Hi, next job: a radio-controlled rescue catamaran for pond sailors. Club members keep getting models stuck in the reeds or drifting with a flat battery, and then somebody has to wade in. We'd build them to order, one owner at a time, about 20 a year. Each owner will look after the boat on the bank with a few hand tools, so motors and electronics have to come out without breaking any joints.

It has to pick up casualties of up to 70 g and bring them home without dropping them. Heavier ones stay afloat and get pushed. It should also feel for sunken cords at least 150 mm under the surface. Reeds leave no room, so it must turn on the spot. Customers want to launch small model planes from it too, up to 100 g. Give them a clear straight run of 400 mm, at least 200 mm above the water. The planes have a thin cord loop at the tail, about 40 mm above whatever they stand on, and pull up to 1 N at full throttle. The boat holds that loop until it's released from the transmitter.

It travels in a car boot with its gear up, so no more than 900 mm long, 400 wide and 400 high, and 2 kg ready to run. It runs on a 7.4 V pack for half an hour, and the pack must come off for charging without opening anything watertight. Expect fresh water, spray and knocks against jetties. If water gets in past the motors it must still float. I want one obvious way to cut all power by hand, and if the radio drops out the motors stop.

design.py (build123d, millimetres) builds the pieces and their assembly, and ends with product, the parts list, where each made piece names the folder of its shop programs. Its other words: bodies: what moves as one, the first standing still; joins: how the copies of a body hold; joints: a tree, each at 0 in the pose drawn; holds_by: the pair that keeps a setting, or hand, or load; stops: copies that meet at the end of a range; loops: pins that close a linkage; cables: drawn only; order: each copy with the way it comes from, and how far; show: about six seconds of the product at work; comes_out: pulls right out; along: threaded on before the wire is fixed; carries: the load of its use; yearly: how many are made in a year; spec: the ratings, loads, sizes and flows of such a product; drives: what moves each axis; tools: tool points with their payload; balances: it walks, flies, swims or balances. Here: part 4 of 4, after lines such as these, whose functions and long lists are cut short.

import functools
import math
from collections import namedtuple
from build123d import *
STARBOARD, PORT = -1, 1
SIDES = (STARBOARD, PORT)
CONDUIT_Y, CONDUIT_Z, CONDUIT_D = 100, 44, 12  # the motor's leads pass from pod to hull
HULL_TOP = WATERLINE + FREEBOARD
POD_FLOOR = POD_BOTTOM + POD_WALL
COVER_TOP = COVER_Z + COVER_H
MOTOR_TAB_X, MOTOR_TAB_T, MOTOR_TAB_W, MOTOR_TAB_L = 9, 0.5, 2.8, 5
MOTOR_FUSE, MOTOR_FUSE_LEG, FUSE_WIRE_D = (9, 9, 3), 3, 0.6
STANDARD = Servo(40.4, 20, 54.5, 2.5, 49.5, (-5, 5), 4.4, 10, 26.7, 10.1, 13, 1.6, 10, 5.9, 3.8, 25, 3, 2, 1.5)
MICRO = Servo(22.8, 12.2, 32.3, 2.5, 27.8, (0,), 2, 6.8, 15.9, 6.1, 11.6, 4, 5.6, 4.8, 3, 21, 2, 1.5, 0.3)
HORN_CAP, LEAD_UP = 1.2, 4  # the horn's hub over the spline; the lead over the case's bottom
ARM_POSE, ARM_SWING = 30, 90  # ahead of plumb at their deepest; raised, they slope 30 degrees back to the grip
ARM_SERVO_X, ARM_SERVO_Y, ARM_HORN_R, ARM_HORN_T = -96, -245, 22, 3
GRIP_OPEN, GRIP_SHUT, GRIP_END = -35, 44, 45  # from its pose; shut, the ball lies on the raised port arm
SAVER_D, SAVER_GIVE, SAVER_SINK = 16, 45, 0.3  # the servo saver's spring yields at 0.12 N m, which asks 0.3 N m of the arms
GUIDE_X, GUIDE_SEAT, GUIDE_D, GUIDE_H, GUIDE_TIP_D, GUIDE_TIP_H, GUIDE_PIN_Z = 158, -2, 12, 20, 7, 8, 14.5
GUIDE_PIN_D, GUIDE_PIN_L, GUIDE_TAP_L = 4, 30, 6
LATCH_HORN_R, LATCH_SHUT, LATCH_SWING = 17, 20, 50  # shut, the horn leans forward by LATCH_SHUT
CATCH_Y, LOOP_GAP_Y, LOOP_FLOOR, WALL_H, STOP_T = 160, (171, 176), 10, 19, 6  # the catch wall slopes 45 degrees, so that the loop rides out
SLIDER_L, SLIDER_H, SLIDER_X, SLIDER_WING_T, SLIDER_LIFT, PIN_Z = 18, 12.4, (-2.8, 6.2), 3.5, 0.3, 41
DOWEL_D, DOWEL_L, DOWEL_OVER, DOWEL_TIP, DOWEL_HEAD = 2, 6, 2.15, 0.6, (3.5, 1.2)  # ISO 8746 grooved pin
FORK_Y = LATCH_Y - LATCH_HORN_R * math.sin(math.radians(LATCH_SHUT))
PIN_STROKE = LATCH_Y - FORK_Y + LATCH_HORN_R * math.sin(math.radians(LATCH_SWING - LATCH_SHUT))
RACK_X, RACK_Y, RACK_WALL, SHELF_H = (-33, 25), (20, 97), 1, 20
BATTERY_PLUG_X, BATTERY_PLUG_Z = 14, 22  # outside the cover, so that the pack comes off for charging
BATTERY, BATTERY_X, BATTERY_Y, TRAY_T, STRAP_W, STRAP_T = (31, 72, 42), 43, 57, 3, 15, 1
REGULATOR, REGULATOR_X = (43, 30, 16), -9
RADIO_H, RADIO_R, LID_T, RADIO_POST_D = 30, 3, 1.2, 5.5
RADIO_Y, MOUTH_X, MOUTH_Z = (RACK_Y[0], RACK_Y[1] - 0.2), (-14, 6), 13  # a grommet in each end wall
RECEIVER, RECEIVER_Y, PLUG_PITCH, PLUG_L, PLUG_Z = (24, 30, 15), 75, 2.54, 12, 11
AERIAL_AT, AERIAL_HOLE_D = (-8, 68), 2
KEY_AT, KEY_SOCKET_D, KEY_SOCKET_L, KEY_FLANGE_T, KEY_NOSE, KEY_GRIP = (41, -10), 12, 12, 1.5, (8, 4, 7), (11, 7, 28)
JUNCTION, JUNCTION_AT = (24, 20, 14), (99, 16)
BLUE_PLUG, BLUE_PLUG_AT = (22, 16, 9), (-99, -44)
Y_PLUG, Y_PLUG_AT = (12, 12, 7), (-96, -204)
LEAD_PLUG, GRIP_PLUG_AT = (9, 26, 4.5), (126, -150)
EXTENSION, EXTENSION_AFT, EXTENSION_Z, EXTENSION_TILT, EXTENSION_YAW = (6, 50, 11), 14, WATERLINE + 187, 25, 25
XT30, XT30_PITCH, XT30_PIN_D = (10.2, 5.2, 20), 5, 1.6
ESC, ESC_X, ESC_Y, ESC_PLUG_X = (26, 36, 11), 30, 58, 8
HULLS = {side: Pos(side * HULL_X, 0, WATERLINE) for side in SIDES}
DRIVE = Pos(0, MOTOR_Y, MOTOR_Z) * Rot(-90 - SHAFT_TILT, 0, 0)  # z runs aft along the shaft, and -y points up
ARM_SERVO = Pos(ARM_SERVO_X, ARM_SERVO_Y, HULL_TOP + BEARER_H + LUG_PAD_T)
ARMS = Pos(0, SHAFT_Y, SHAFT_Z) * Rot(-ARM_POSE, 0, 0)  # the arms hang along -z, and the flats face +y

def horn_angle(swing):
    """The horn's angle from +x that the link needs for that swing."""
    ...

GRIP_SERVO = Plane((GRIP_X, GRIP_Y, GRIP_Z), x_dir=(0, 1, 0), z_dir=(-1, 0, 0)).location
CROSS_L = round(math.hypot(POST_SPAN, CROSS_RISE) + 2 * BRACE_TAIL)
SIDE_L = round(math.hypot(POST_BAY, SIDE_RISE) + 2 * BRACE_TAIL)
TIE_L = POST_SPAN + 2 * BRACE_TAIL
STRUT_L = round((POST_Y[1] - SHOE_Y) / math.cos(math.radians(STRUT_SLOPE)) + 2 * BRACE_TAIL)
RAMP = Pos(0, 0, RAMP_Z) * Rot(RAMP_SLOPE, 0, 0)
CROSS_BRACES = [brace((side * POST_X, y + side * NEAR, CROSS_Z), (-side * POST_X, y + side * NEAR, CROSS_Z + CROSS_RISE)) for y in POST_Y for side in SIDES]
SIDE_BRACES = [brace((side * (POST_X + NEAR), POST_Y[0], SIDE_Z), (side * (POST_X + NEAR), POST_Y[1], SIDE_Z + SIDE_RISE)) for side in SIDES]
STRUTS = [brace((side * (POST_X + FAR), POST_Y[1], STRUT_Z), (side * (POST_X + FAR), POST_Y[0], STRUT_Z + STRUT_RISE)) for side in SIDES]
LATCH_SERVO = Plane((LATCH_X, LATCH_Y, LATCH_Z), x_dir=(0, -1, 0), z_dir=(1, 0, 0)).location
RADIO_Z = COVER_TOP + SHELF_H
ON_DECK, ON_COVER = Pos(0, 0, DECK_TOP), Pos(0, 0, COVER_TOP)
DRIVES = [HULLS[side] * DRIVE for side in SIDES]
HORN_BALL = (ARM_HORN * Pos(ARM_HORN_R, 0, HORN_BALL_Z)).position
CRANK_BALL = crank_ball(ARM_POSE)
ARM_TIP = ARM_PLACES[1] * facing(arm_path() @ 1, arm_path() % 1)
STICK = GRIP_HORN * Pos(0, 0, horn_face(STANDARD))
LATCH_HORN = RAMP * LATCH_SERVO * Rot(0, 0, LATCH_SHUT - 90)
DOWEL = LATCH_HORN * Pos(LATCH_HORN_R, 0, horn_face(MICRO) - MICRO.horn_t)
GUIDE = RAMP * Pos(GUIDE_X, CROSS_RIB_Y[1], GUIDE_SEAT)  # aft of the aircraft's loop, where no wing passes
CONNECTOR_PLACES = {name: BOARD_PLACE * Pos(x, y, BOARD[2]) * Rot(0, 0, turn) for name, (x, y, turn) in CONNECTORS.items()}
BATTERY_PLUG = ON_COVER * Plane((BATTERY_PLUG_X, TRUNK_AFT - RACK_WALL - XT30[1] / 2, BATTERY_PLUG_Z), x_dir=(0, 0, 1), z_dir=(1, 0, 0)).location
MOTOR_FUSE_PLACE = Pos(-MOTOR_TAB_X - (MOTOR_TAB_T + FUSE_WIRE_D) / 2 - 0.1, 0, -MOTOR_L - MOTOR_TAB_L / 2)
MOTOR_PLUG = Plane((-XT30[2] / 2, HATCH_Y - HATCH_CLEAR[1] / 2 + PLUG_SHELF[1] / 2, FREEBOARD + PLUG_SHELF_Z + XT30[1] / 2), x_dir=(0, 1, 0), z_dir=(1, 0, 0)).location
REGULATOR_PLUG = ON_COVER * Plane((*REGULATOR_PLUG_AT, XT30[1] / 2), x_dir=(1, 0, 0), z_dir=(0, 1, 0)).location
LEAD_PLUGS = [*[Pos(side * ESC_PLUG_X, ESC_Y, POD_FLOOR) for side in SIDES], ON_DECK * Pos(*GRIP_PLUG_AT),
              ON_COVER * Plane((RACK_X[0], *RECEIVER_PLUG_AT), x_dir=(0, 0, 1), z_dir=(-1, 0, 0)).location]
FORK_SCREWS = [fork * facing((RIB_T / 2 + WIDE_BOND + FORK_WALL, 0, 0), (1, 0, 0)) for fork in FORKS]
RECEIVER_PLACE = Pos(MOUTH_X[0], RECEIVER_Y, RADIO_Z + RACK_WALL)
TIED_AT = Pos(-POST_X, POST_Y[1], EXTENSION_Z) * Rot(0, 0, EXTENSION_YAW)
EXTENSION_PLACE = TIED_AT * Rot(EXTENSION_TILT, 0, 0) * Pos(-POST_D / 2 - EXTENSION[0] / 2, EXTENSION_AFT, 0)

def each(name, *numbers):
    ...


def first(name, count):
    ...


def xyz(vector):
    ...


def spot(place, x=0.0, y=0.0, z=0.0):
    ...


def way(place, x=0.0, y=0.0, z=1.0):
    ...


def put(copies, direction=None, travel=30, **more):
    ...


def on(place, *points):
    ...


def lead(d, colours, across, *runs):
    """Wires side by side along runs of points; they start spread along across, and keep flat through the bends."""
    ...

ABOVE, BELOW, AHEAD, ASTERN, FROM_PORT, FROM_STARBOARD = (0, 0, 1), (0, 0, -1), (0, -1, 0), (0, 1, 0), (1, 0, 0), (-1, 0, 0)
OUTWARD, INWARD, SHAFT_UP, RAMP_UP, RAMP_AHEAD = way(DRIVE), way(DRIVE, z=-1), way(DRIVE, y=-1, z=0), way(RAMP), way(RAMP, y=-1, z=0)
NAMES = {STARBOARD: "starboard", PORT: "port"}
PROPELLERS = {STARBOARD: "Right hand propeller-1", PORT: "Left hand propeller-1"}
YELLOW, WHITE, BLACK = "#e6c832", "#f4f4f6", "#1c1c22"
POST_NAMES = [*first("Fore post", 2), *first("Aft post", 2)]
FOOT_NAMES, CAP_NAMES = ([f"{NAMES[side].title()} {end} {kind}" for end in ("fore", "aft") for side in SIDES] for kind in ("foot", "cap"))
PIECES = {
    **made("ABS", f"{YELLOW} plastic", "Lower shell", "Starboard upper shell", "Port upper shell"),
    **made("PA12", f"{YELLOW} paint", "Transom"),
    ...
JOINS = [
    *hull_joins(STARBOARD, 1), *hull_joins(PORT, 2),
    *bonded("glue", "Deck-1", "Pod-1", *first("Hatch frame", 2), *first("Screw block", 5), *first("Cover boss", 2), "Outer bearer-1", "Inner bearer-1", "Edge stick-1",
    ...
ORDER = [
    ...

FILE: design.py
    put([*first("Hatch screw", 8), *first("Cover screw", 6)], ABOVE, 15), put(["Power junction-1", "Signal plug-1", "Y plug-1", "Lead plug-3"], ABOVE, 20),
    put("Regulator-1", AHEAD, 35), put("@radio", path=[[0, -5, 0], [0, 0, 30]]), put("Battery-1", ABOVE, 20), put("Battery strap-1", in_place="tied"),
    *[put(f"{colour} line-{n}", in_place="wound") for n in (1, 2) for colour in ("Red", "Yellow")],
    put(["Outer bearer-1", "Inner bearer-1"], ABOVE, 20), put("@bow servo 1", ABOVE, 35), put(first("Bow servo screw", 4), ABOVE, 20),
    put("Bow plate-1", ABOVE, 10), put(["Edge stick-1", "Cross stick-1"], ABOVE, 10),
    put("@salvage gear", ABOVE, 40), put(first("Bracket screw", 2), FROM_PORT, 15), put("Toe screw-1", ABOVE, 15), put("Arm horn-1", ABOVE, 10), put("Horn screw-1", ABOVE, 10),
    put("@link", AHEAD, 50), put("Horn ball screw-1", ABOVE, 12), put("Crank ball screw-1", FROM_PORT, 15),
    put([f"{foot}-1" for foot in FOOT_NAMES], ABOVE, 10), put([*first("Deck screw", 6), *first("Pad screw", 4)], ABOVE, 35), put(POST_NAMES, ABOVE, 35),
    put("Arm strap-1", ABOVE, 100),  # rolled up, it slips over the post before the cap goes on
    # The ribs go on while the posts' glue is wet, and hold the frame square for its braces.
    *[put(f"@cap {n}", ABOVE, 50) for n in range(1, 5)], put("@ribs", RAMP_UP, 15), *[put(f"Rib bolt-{n}", way(place), 15) for n, place in enumerate(FORK_SCREWS, 1)],
    put("Tie-1", FROM_PORT, TIE_L + 10), put(each("Cross brace", 1, 3), way(CROSS_BRACES[0].low), CROSS_L + 10), put(first("Crossing clip", 2), ASTERN, 15),
    put(each("Cross brace", 2, 4), way(CROSS_BRACES[1].low), CROSS_L + 10), put(first("Side brace", 2), way(SIDE_BRACES[0].low), SIDE_L + 10),
    put(first("Strut", 2), way(STRUTS[0].low), STRUT_L + 10), put(first("Strut shoe", 2), way(STRUTS[0].low), 20),
    put("Extension plug-1", way(TIED_AT, x=-1, z=0), 10), put("Cable tie-1", in_place="tied"), put("@ramp", RAMP_UP, 10), put("@line guide", FROM_PORT, 40),
    put("Rail-1", RAMP_UP, 10), put("@latch", RAMP_UP, 25),
    put("Arming key-1", ABOVE, 10),
]

IN_POD, IN_RADIO = Pos(0, 0, POD_FLOOR), Pos(0, 0, RADIO_Z + MOUTH_Z)
RED, ORANGE, PINK = "#d8303c", "#e8783c", "#e8b4c0"
POWER_PAIR, SERVO_CORES, PALE_CORES = (RED, BLACK), ("#6a3028", RED, ORANGE), ("#cfc8e0", PINK, WHITE)
REGULATOR_AFT, REGULATOR_MID = RACK_Y[0] + REGULATOR[1], RACK_WALL + REGULATOR[2] / 2


def from_connector(name):
    return on(CONNECTOR_PLACES[name], (0, 0, XT30[2]), (0, 0, XT30[2] + 3))


def from_servo(place, servo):
    return on(place, *[(servo.axis + servo.boot + out, 0, LEAD_UP - servo.down) for out in (0, 1)])


def from_receiver(channel):
    x, y = (channel - 3.5) * PLUG_PITCH, -RECEIVER[1] / 2 - PLUG_L - 0.5
    return on(RECEIVER_PLACE, (x, y, PLUG_Z - 1), (x, y - 3, PLUG_Z - 1))


def out_of_front(channel):
    x = MOUTH_X[0] + 2 * (channel - 1.5)
    return from_receiver(channel) + on(IN_RADIO, (x, RADIO_Y[0] + 8, 0), (x, RADIO_Y[0] - 2, 0))


def out_of_back(channel):
    """Turns about inside the radio box, and leaves by the aft grommet."""
    start, x = from_receiver(channel)[-1], MOUTH_X[1] + 1.3 * (4.5 - channel)
    r = (x - start.X) / 2
    turn = [(x - r - r * math.cos(a), start.Y - 1 - r * math.sin(a), -1) for a in (math.pi / 4, math.pi / 2, 3 * math.pi / 4, math.pi)]
    return from_receiver(channel) + on(IN_RADIO, *turn, (x, RECEIVER_Y - 20, 0), (x, RADIO_Y[1] - 8, 0), (x, RADIO_Y[1] + 3, 0))


def through_plug(place, end):
    return on(place, *[(0, end * (LEAD_PLUG[1] / 2 + out), LEAD_PLUG[2] / 2) for out in (0, 3)])


def drive_leads(side, channel):
    x, fore, aft, height = side * ESC_X, ESC_Y - ESC[1] / 2, ESC_Y + ESC[1] / 2, ESC[2] / 2
    hull, plug = HULLS[side], LEAD_PLUGS[SIDES.index(side)]
    supply = lead(2, POWER_PAIR, (0, 1, 0), from_connector(NAMES[side]),
                  on(IN_POD, (x * (0.8 if side < 0 else 0.1), 4, 40), (x * (0.9 if side < 0 else 0.4), 14, 42), (x * 0.9, 22, 30), (x, 26, 14), (x, fore - 6, height + 1), (x, fore, height)))
    # The signal lead has a loop of slack and a plug in the pod, so that the cover lifts 80 and then comes away
    signal = lead(1.2, SERVO_CORES, ABOVE, out_of_back(channel),
                  on(ON_COVER, (3 + side, 106, 30), (-2 + side, 108.5, 17), (-4 + 0.7 * side, 108.5, 4), (-4 + 0.7 * side, 108.5, -8)),
                  on(IN_POD, (side * 10, 112, 48), (side * 30, 112, 34), (side * 44, 92, 30), (side * 42, 66, 28), (side * 26, 48, 26), (side * 12, 36, 18), (side * 8, 34, 8)),
                  through_plug(plug, -1)[::-1])
    tail = lead(1.2, SERVO_CORES, ABOVE, through_plug(plug, 1), on(IN_POD, (side * 10, aft + 7, 4), (side * 15, aft + 10, 5), (side * 20, aft + 7, height)),
                on(IN_POD, (x - side * 8, aft + 2, height), (x - side * 8, aft, height)))
    near, far = [on(MOTOR_PLUG, *[(0, 0, XT30[2] / 2 + end * (XT30[2] / 2 + out)) for out in (0, 3)]) for end in (-side, side)]
    plug_y, plug_z = near[0].Y, near[0].Z
    output = lead(2, POWER_PAIR, (side, 0, 0), on(IN_POD, (x + side * 4, aft, height), (x + side * 4, aft + 4, height), (x + side * 5, aft + 15, 12)),
                  on(hull, (-side * 64, CONDUIT_Y, CONDUIT_Z - 6), (-side * 53, CONDUIT_Y, CONDUIT_Z), (-side * 38, CONDUIT_Y, CONDUIT_Z),
                     (-side * 28, CONDUIT_Y - 5, CONDUIT_Z + 2), (-side * 24, plug_y + 13, plug_z - 3), (-side * 20, plug_y + 3, plug_z), *near[::-1]))
    # The two motors are wired the opposite way round, and one lead of each passes its fuse
    ends = {-1: MOTOR_FUSE_PLACE * Pos(0, -MOTOR_FUSE[1] - 2 * MOTOR_FUSE_LEG), 1: Pos(MOTOR_TAB_X, -MOTOR_TAB_W / 2, MOTOR_FUSE_PLACE.position.Z)}
    motor = [wire for pole, colour in zip(SIDES, POWER_PAIR) for wire in lead(
        2, [colour], ABOVE, on(hull * Pos(0, pole, 0), *far, (side * 20, plug_y + 2, plug_z - 1), (side * 23, plug_y + 12, plug_z - 5), (side * 14, plug_y + 22, plug_z - 10)),
        on(hull * DRIVE * ends[side * pole], (0, -6, 0), (0, 0, 0)))]
    return supply + signal + tail + output + motor


ARM_LEAD = on(Pos(ARM_SERVO_X, ARM_SERVO_Y, HULL_TOP), (16.4, 1.4, -2.2), (18, 6.5, -2.8), (15.5, 12, -3), (8, 15, -2), (2, 19, 1.5), (0, 26, 3.5))
Y_PLUG_PLACE, BLUE_PLUG_PLACE, JUNCTION_PLACE = Pos(*Y_PLUG_AT, HULL_TOP), ON_DECK * Pos(*BLUE_PLUG_AT), ON_DECK * Pos(*JUNCTION_AT)

CABLES = [
    # 7.4 V: battery, arming key, speed controllers and motors, regulator. Every lead under the cover has slack for a lift of 80
    *lead(2.4, POWER_PAIR, (0, 1, 0), from_connector("battery"), on(IN_POD, (20, 1, 44), (27, 10, 56), (42, 32, 58), (44, 62, 58), (22, 76, 54), (2, 84, 48)),
          on(ON_COVER, (-6, 102, -27), (-7, 112, -12), (-7, 113, 0), (-6, 114.5, 11), (2, 119, 20)), on(BATTERY_PLUG, (0, 0, -3), (0, 0, 0))),
    *lead(2.4, POWER_PAIR, ABOVE, on(BATTERY_PLUG, (0, 0, XT30[2]), (0, 0, XT30[2] + 3)),
          on(ON_COVER * Pos(BATTERY_X, BATTERY_Y + BATTERY[1] / 2, BATTERY_PLUG_Z), (3, 24.5, 0), (6.5, 16, 0), (5, 4, 0), (5, 0, 0))),
    *lead(2.4, (RED, RED), (1, 0, 0), from_connector("key"),
          on(IN_POD, (4, -31, 41), (-10, -26, 49), (-30, -28, 52), (-36, -44, 54), (-20, -56, 54), (12, -56, 50), (34, -42, 44), (40, -22, 44), (41, -12, 52)),
          on(ON_COVER * Pos(*KEY_AT), (0, 0, -KEY_SOCKET_L - 2), (0, 0, -KEY_SOCKET_L))),
    *drive_leads(STARBOARD, 6), *drive_leads(PORT, 5),
    *lead(1.6, POWER_PAIR, (0, 1, 0), from_connector("regulator"), on(IN_POD, (-13, 3, 47), (-24, 14, 57), (-42, 34, 59), (-46, 64, 59), (-30, 84, 56)),
          on(ON_COVER, (-14, 101, -20), (-9, 108.5, -10), (-9, 108.5, 2), (-13, 104, 8), (-22, 97, 6.5), (-32.5, 93, 4.5), (-36.8, 90.5, 3.2)),
          on(REGULATOR_PLUG, (0, 0, XT30[2] + 3), (0, 0, XT30[2]))),
    *lead(1.6, POWER_PAIR, ABOVE, on(REGULATOR_PLUG, (0, 0, 0), (0, 0, -3)),
          on(ON_COVER, (-37, 56, 3.2), (-32.5, 55.5, 4.5), (-25.5, 55.5, 7), (-22, REGULATOR_AFT + 3, REGULATOR_MID), (-22, REGULATOR_AFT, REGULATOR_MID))),
    # 6 V: to the receiver, and by way of the junction to the arm servo
    *lead(1.2, POWER_PAIR, ABOVE, out_of_back(4),
          on(ON_COVER, (8, 107, 32), (9, 113, 26), (9, 113, 15), (6, 104, 12), (-4, 97, 13), (-20, 95, 13), (-32, 93.5, 12)), through_plug(LEAD_PLUGS[3], 1)[::-1]),
    *lead(1.2, POWER_PAIR, ABOVE, through_plug(LEAD_PLUGS[3], -1),
          on(ON_COVER, (-32.5, 56, 12.5), (-24, 57.5, 14.5), (-8, 58, 13), (-2, REGULATOR_AFT + 4, 10), (-2, REGULATOR_AFT, REGULATOR_MID))),
    *lead(1.6, (BLACK, BLACK), (1, 0, 0), on(ON_COVER, (6, REGULATOR_AFT, 5), (6, REGULATOR_AFT + 8, 5), (12, 94, 6), (24, 103, 6), (58, 102, 4), (76, 92, 0)),
          on(JUNCTION_PLACE, (-6, 48, 5), (0, JUNCTION[1] / 2 + 6, 7), (0, JUNCTION[1] / 2, 7))),
    *lead(1.6, (BLACK, BLACK), (1, 0, 0), on(JUNCTION_PLACE, (-5, -JUNCTION[1] / 2, 8), (-6, -JUNCTION[1] / 2 - 5, 9)),
          on(ON_DECK, (76, -25, 21), (44, -62, 20), (8, -92, 8), (-28, -120, 10), (-60, -150, 21), (-82, -174, 23), (-94, -196, 16)),
          on(Y_PLUG_PLACE, (0, 0, Y_PLUG[2] + 3), (0, 0, Y_PLUG[2]))),
    # Arm servo
    *lead(1.2, PALE_CORES, ABOVE, out_of_front(1),
          on(ON_COVER, (-17, 9, 28), (-21, 3, 14), (-32, -4, 8), (-48, -10, 26), (-68, -20, 36), (-86, -32, 24)),
          on(BLUE_PLUG_PLACE, (2, 0, BLUE_PLUG[2] + 10), (2, 0, BLUE_PLUG[2]))),
    *lead(1.2, SERVO_CORES, (1, 0, 0), on(BLUE_PLUG_PLACE, (2, -BLUE_PLUG[1] / 2, 4), (2, -BLUE_PLUG[1] / 2 - 6, 4)),
          on(ON_DECK, (-92, -105, 3), (-90, -132, 7), (-93, -146, 9), (-95, -162, 8), (-96, -188, 2.5)), on(Y_PLUG_PLACE, (0, Y_PLUG[1] / 2, 5))),
    *lead(1.2, SERVO_CORES, ABOVE, from_servo(ARM_SERVO, STANDARD), ARM_LEAD, on(Y_PLUG_PLACE, (0, -Y_PLUG[1] / 2, 3.5))),
    # Grip servo, by way of a plug on the port deck, with a loop of slack beside its case
    *lead(1.2, SERVO_CORES[::-1], ABOVE, out_of_front(2), on(ON_COVER, (-13, 10, 28), (-13, 5, 14), (-10, -8, 4), (12, -35, 4), (26, -62, 1)),
          on(ON_DECK, (42, -88, 6), (96, -108, 6), (120, -120, 4)), through_plug(LEAD_PLUGS[2], 1)[::-1]),
    *lead(1.2, SERVO_CORES[::-1], (1, 0, 0), through_plug(LEAD_PLUGS[2], -1),
          on(ON_DECK, (124, -182, 7), (119, -206, 14), (117, -236, 15), (116.5, -257, 13),
             (110, -264, 11), (103.5, -257, 9), (104, -240, 9), (104.3, -227, 9), (102.5, -222.8, 9), (98.3, -221, 9), (94.1, -222.8, 9), (92.3, -226.5, 9)),
          from_servo(GRIP_SERVO, STANDARD)[::-1]),
    # Latch servo, by way of the plug at the starboard aft post
    *lead(1.2, PALE_CORES, ABOVE, out_of_back(3), on(ON_COVER, (11, 108, 34), (21, 116, 35), (24, 130, 37), (6, 146, 42), (-60, 178, 66), (-92, 188, 84)),
          on(EXTENSION_PLACE, (0, -EXTENSION[1] / 2 - 8, 0), (0, -EXTENSION[1] / 2, 0))),
    *lead(1.2, PALE_CORES, (1, 0, 0), on(EXTENSION_PLACE, (0, EXTENSION[1] / 2, 0), (0, EXTENSION[1] / 2 + 10, 0)),
          on(RAMP, (-132, 270, -20), (-118, 288, -13), (-86, 293, -11), (-44, 296, -10), (-34, 305, -2.5), (-34, 297, 4), (-44, 268, 4), (-62, 222, 4), (-62, 186, 4), (-46, 174, 9), (-33, 182, 18)),
          from_servo(RAMP * LATCH_SERVO, MICRO)[::-1]),
    # Aerial, out to the line guide and away from the power leads
    *lead(0.8, ["#9a9aa8"], (1, 0, 0), on(Pos(*AERIAL_AT, RADIO_Z), (0, 0, RACK_WALL + RECEIVER[2]), (0, 0, RADIO_H - 4), (0, 0, RADIO_H + 8)),
          on(RAMP, (16, 70, -46), (70, 120, -26), (128, 160, -21), (142, 186, -20)), on(GUIDE, (-8, 17, -13), (-2, 23, -3), (0, 18, 7), (0, GUIDE_D / 2, 10))),
    # A fine line from the guide and the aircraft's hold-back line lie on the ramp
    *lead(0.6, ["#9a9aa8"], (1, 0, 0), on(GUIDE, (-9, GUIDE_PIN_D / 2, GUIDE_PIN_Z)), on(RAMP, (142, 214, 8), (112, 268, 0.5))),
    *lead(1.2, ["#d4cfe4"], (1, 0, 0), on(RAMP, (0, LOOP_GAP_Y[0], PIN_Z + 1), (0, LOOP_GAP_Y[0] - 3, PIN_Z + 3), (0, CATCH_Y, PIN_Z + 6), (2, 147, PIN_Z + 2),
                                         (16, 140, 30), (4, 132, 24), (-18, 134, 14), (-44, 128, 4), (-70, 110, 1.5), (-82, 112, 1), (-76, 126, 1), (-40, 150, 1),
                                         (-34, 158, 1.5), (-44, 164, 3), (-66, 160, 3), (-78, 176, 1))),
]

product = {
    "name": "Radio-controlled rescue catamaran",
    "yearly": 20,
    "pieces": PIECES,
    "bodies": {
        "boat": ["Deck-1"],
        "arms": ["Cross shaft-1", "Crank-1", "Collar-1", *first("Arm hub", 2), *first("Arm", 2), "Sounding weight-1", *first("Shaft set screw", 4),
                 *first("Arm set screw", 2), "Link ball-2", "Crank ball screw-1"],
        "arm horn": ["Bow servo output-1", "Arm horn-1", "Horn screw-1", "Link ball-1", "Horn ball screw-1"],
        "link": [*first("Ball link", 2), "Link rod-1"],
        "grip hub": ["Bow servo output-2", "Saver hub-1", "Horn screw-2"],
        "grip stick": ["Grip horn-1", "Grip stick-1", *first("Stick bolt", 2), *first("Stick washer", 2),
                       *first("Stick nut", 2), "Grip ball-1", "Grip ball screw-1"],
        "latch horn": ["Latch servo output-1", "Latch horn-1", "Latch horn screw-1", "Horn dowel-1"],
        "latch pin": ["Latch slider-1", "Latch pin-1"],
        **{f"{NAMES[side]} propeller": [f"Motor shaft-{n}", f"Universal joint-{n}", *each("Joint set screw", 2 * n - 1, 2 * n), f"Propeller shaft-{n}",
                                        *each("Thrust washer", 2 * n - 1, 2 * n), f"Lock nut-{n}", PROPELLERS[side]] for n, side in enumerate(SIDES, 1)},
        "key": ["Arming key-1"],
    },
    "joins": JOINS,
    "joints": [
        {"name": "arms", "type": "hinge", "on": "boat", "moves": "arms", "at": spot(ARMS), "axis": [-1, 0, 0], "range": [0, ARM_SWING]},
        {"name": "arm horn", "type": "hinge", "on": "boat", "moves": "arm horn", "at": spot(ARM_SERVO), "axis": [0, 0, 1],
         "range": [0, round(horn_angle(ARM_POSE + ARM_SWING) - horn_angle(ARM_POSE), 2)]},
        {"name": "link", "type": "ball", "on": "arm horn", "moves": "link", "at": xyz(HORN_BALL), "axis": [0, 0, 1]},
        # The catch slides back down the raised arms to the stick, and the ball shuts over it; the saver gives way by what the catch is thick
        {"name": "grip", "type": "hinge", "on": "boat", "moves": "grip hub", "at": spot(GRIP_SERVO), "axis": [1, 0, 0], "range": [GRIP_OPEN, GRIP_END]},
        {"name": "saver", "type": "hinge", "on": "grip hub", "moves": "grip stick", "at": spot(STICK), "axis": [1, 0, 0], "range": [-SAVER_GIVE, SAVER_GIVE],
         "holds_by": ["Saver hub-1", "Grip horn-1"]},
        {"name": "latch", "type": "hinge", "on": "boat", "moves": "latch horn", "at": spot(LATCH_HORN), "axis": [-1, 0, 0], "range": [0, LATCH_SWING]},
        {"name": "latch pin", "type": "slide", "on": "boat", "moves": "latch pin", "at": spot(RAMP, 0, FORK_Y, PIN_Z), "axis": way(RAMP, y=1, z=0), "range": [0, round(PIN_STROKE, 2)]},
        *[{"name": f"{NAMES[side]} propeller", "type": "hinge", "on": "boat", "moves": f"{NAMES[side]} propeller", "at": spot(place), "axis": OUTWARD} for side, place in zip(SIDES, DRIVES)],
        {"name": "key", "type": "slide", "on": "boat", "moves": "key", "at": [*KEY_AT, COVER_TOP], "axis": [0, 0, 1], "range": [0, 10], "comes_out": True,
         "holds_by": ["Arming key-1", "Key socket-1"]},
    ],
    "loops": [
        {"between": ["link", "arms"], "type": "ball", "at": xyz(CRANK_BALL), "axis": [1, 0, 0]},
        {"between": ["latch pin", "latch horn"], "type": "slot", "at": spot(DOWEL, z=DOWEL_L / 2), "axis": [1, 0, 0], "along": RAMP_UP},
    ],
    # The transmitter's end points halt the servo just short of these walls
    "stops": [{"joint": "latch pin", "at": at, "between": ["Latch slider-1", "Latch channel-1"]} for at in (0, round(PIN_STROKE, 2))],
    # A servo is rated at a third of its stall torque. The arm servo turns the horn, and reaches the arms by link and crank
    "drives": [
        {"joint": "arms", "by": ["Bow servo-1", "Bow servo output-1"], "rated": 0.35, "peak": 1.0, "speed": 300},
        {"joint": "grip", "by": ["Bow servo-2", "Bow servo output-2"], "rated": 0.33, "peak": 1.0, "speed": 350},
        {"joint": "latch", "by": ["Latch servo-1", "Latch servo output-1"], "rated": 0.05, "peak": 0.15, "speed": 500},
        *[{"joint": f"{NAMES[side]} propeller", "by": [f"Motor-{n}", f"Motor shaft-{n}"], "rated": 0.007, "peak": 0.024, "speed": 39000} for n, side in enumerate(SIDES, 1)],
    ],
    "tools": [{"on": "Arm-2", "at": spot(ARM_TIP), "payload_kg": 0.07}],
    "balances": True,  # it floats
    "carries": [{"on": ["Ramp-1"], "newtons": 1}],
    # Rail 7.4 V: the 2S 3 Ah battery, through its connector, the board's 15 A fuse and the arming key, which is the stop and cuts every drive.
    #   Each motor (1 A pushing, 1.1 A at its rated torque, 3.1 A stalled): an XT30 pair on the board, its 20 A speed controller,
    #   a pair through the hull's grommet, an XT30 pair under the hatch, and a 1.35 A resettable fuse on the motor's tab.
    # Rail 6 V: the 5 A regulator, fed by an XT30 pair on the board and one beside the rack; one pair to the receiver, through a lead plug, and one to the junction.
    #   Arm servo (2 A stalled): power from the junction and channel 1 from the signal plug, joined in the Y plug.
    #   Grip servo (2 A stalled): channel 2, through a lead plug. Latch servo (0.7 A stalled): channel 3, through the extension plug.
    #   Speed controllers' inputs: channels 5 and 6, through a lead plug each. Each servo has its own driver and potentiometer; there is no brake or fan.
    "cables": CABLES,
    "order": ORDER,
    "show": [
        {"move": {"starboard propeller": -1080, "port propeller": 1080}, "seconds": 0.8, "steady": True},
        {"move": {"arms": ARM_SWING}, "seconds": 1.4},
        {"move": {"grip": GRIP_SHUT}, "seconds": 0.7},
        {"move": {"starboard propeller": 0, "port propeller": 0}, "seconds": 0.7, "steady": True},
        {"move": {"latch": LATCH_SWING, "starboard propeller": 720, "port propeller": 720}, "seconds": 0.8},
        {"move": {"grip": 0, "latch": 0}, "seconds": 0.6},
        {"move": {"arms": 0}, "seconds": 1.2},
    ],
    "spec": {"grams": 1710, "volts": 7.4, "watts": 30,
             "loads": [{"joint": "arms", "newton_metres": 1.6}, {"joint": "grip", "newton_metres": 1}],  # the stalled servos, which give way to more
             "work": [{"drive": "arm horn", "by": "motor", "out": "arms", "travel": ARM_SWING, "newtons": 280, "rated": 330},
                      {"drive": "latch", "by": "motor", "out": "latch pin", "travel": 14, "newtons": 1, "rated": 50}]},
}
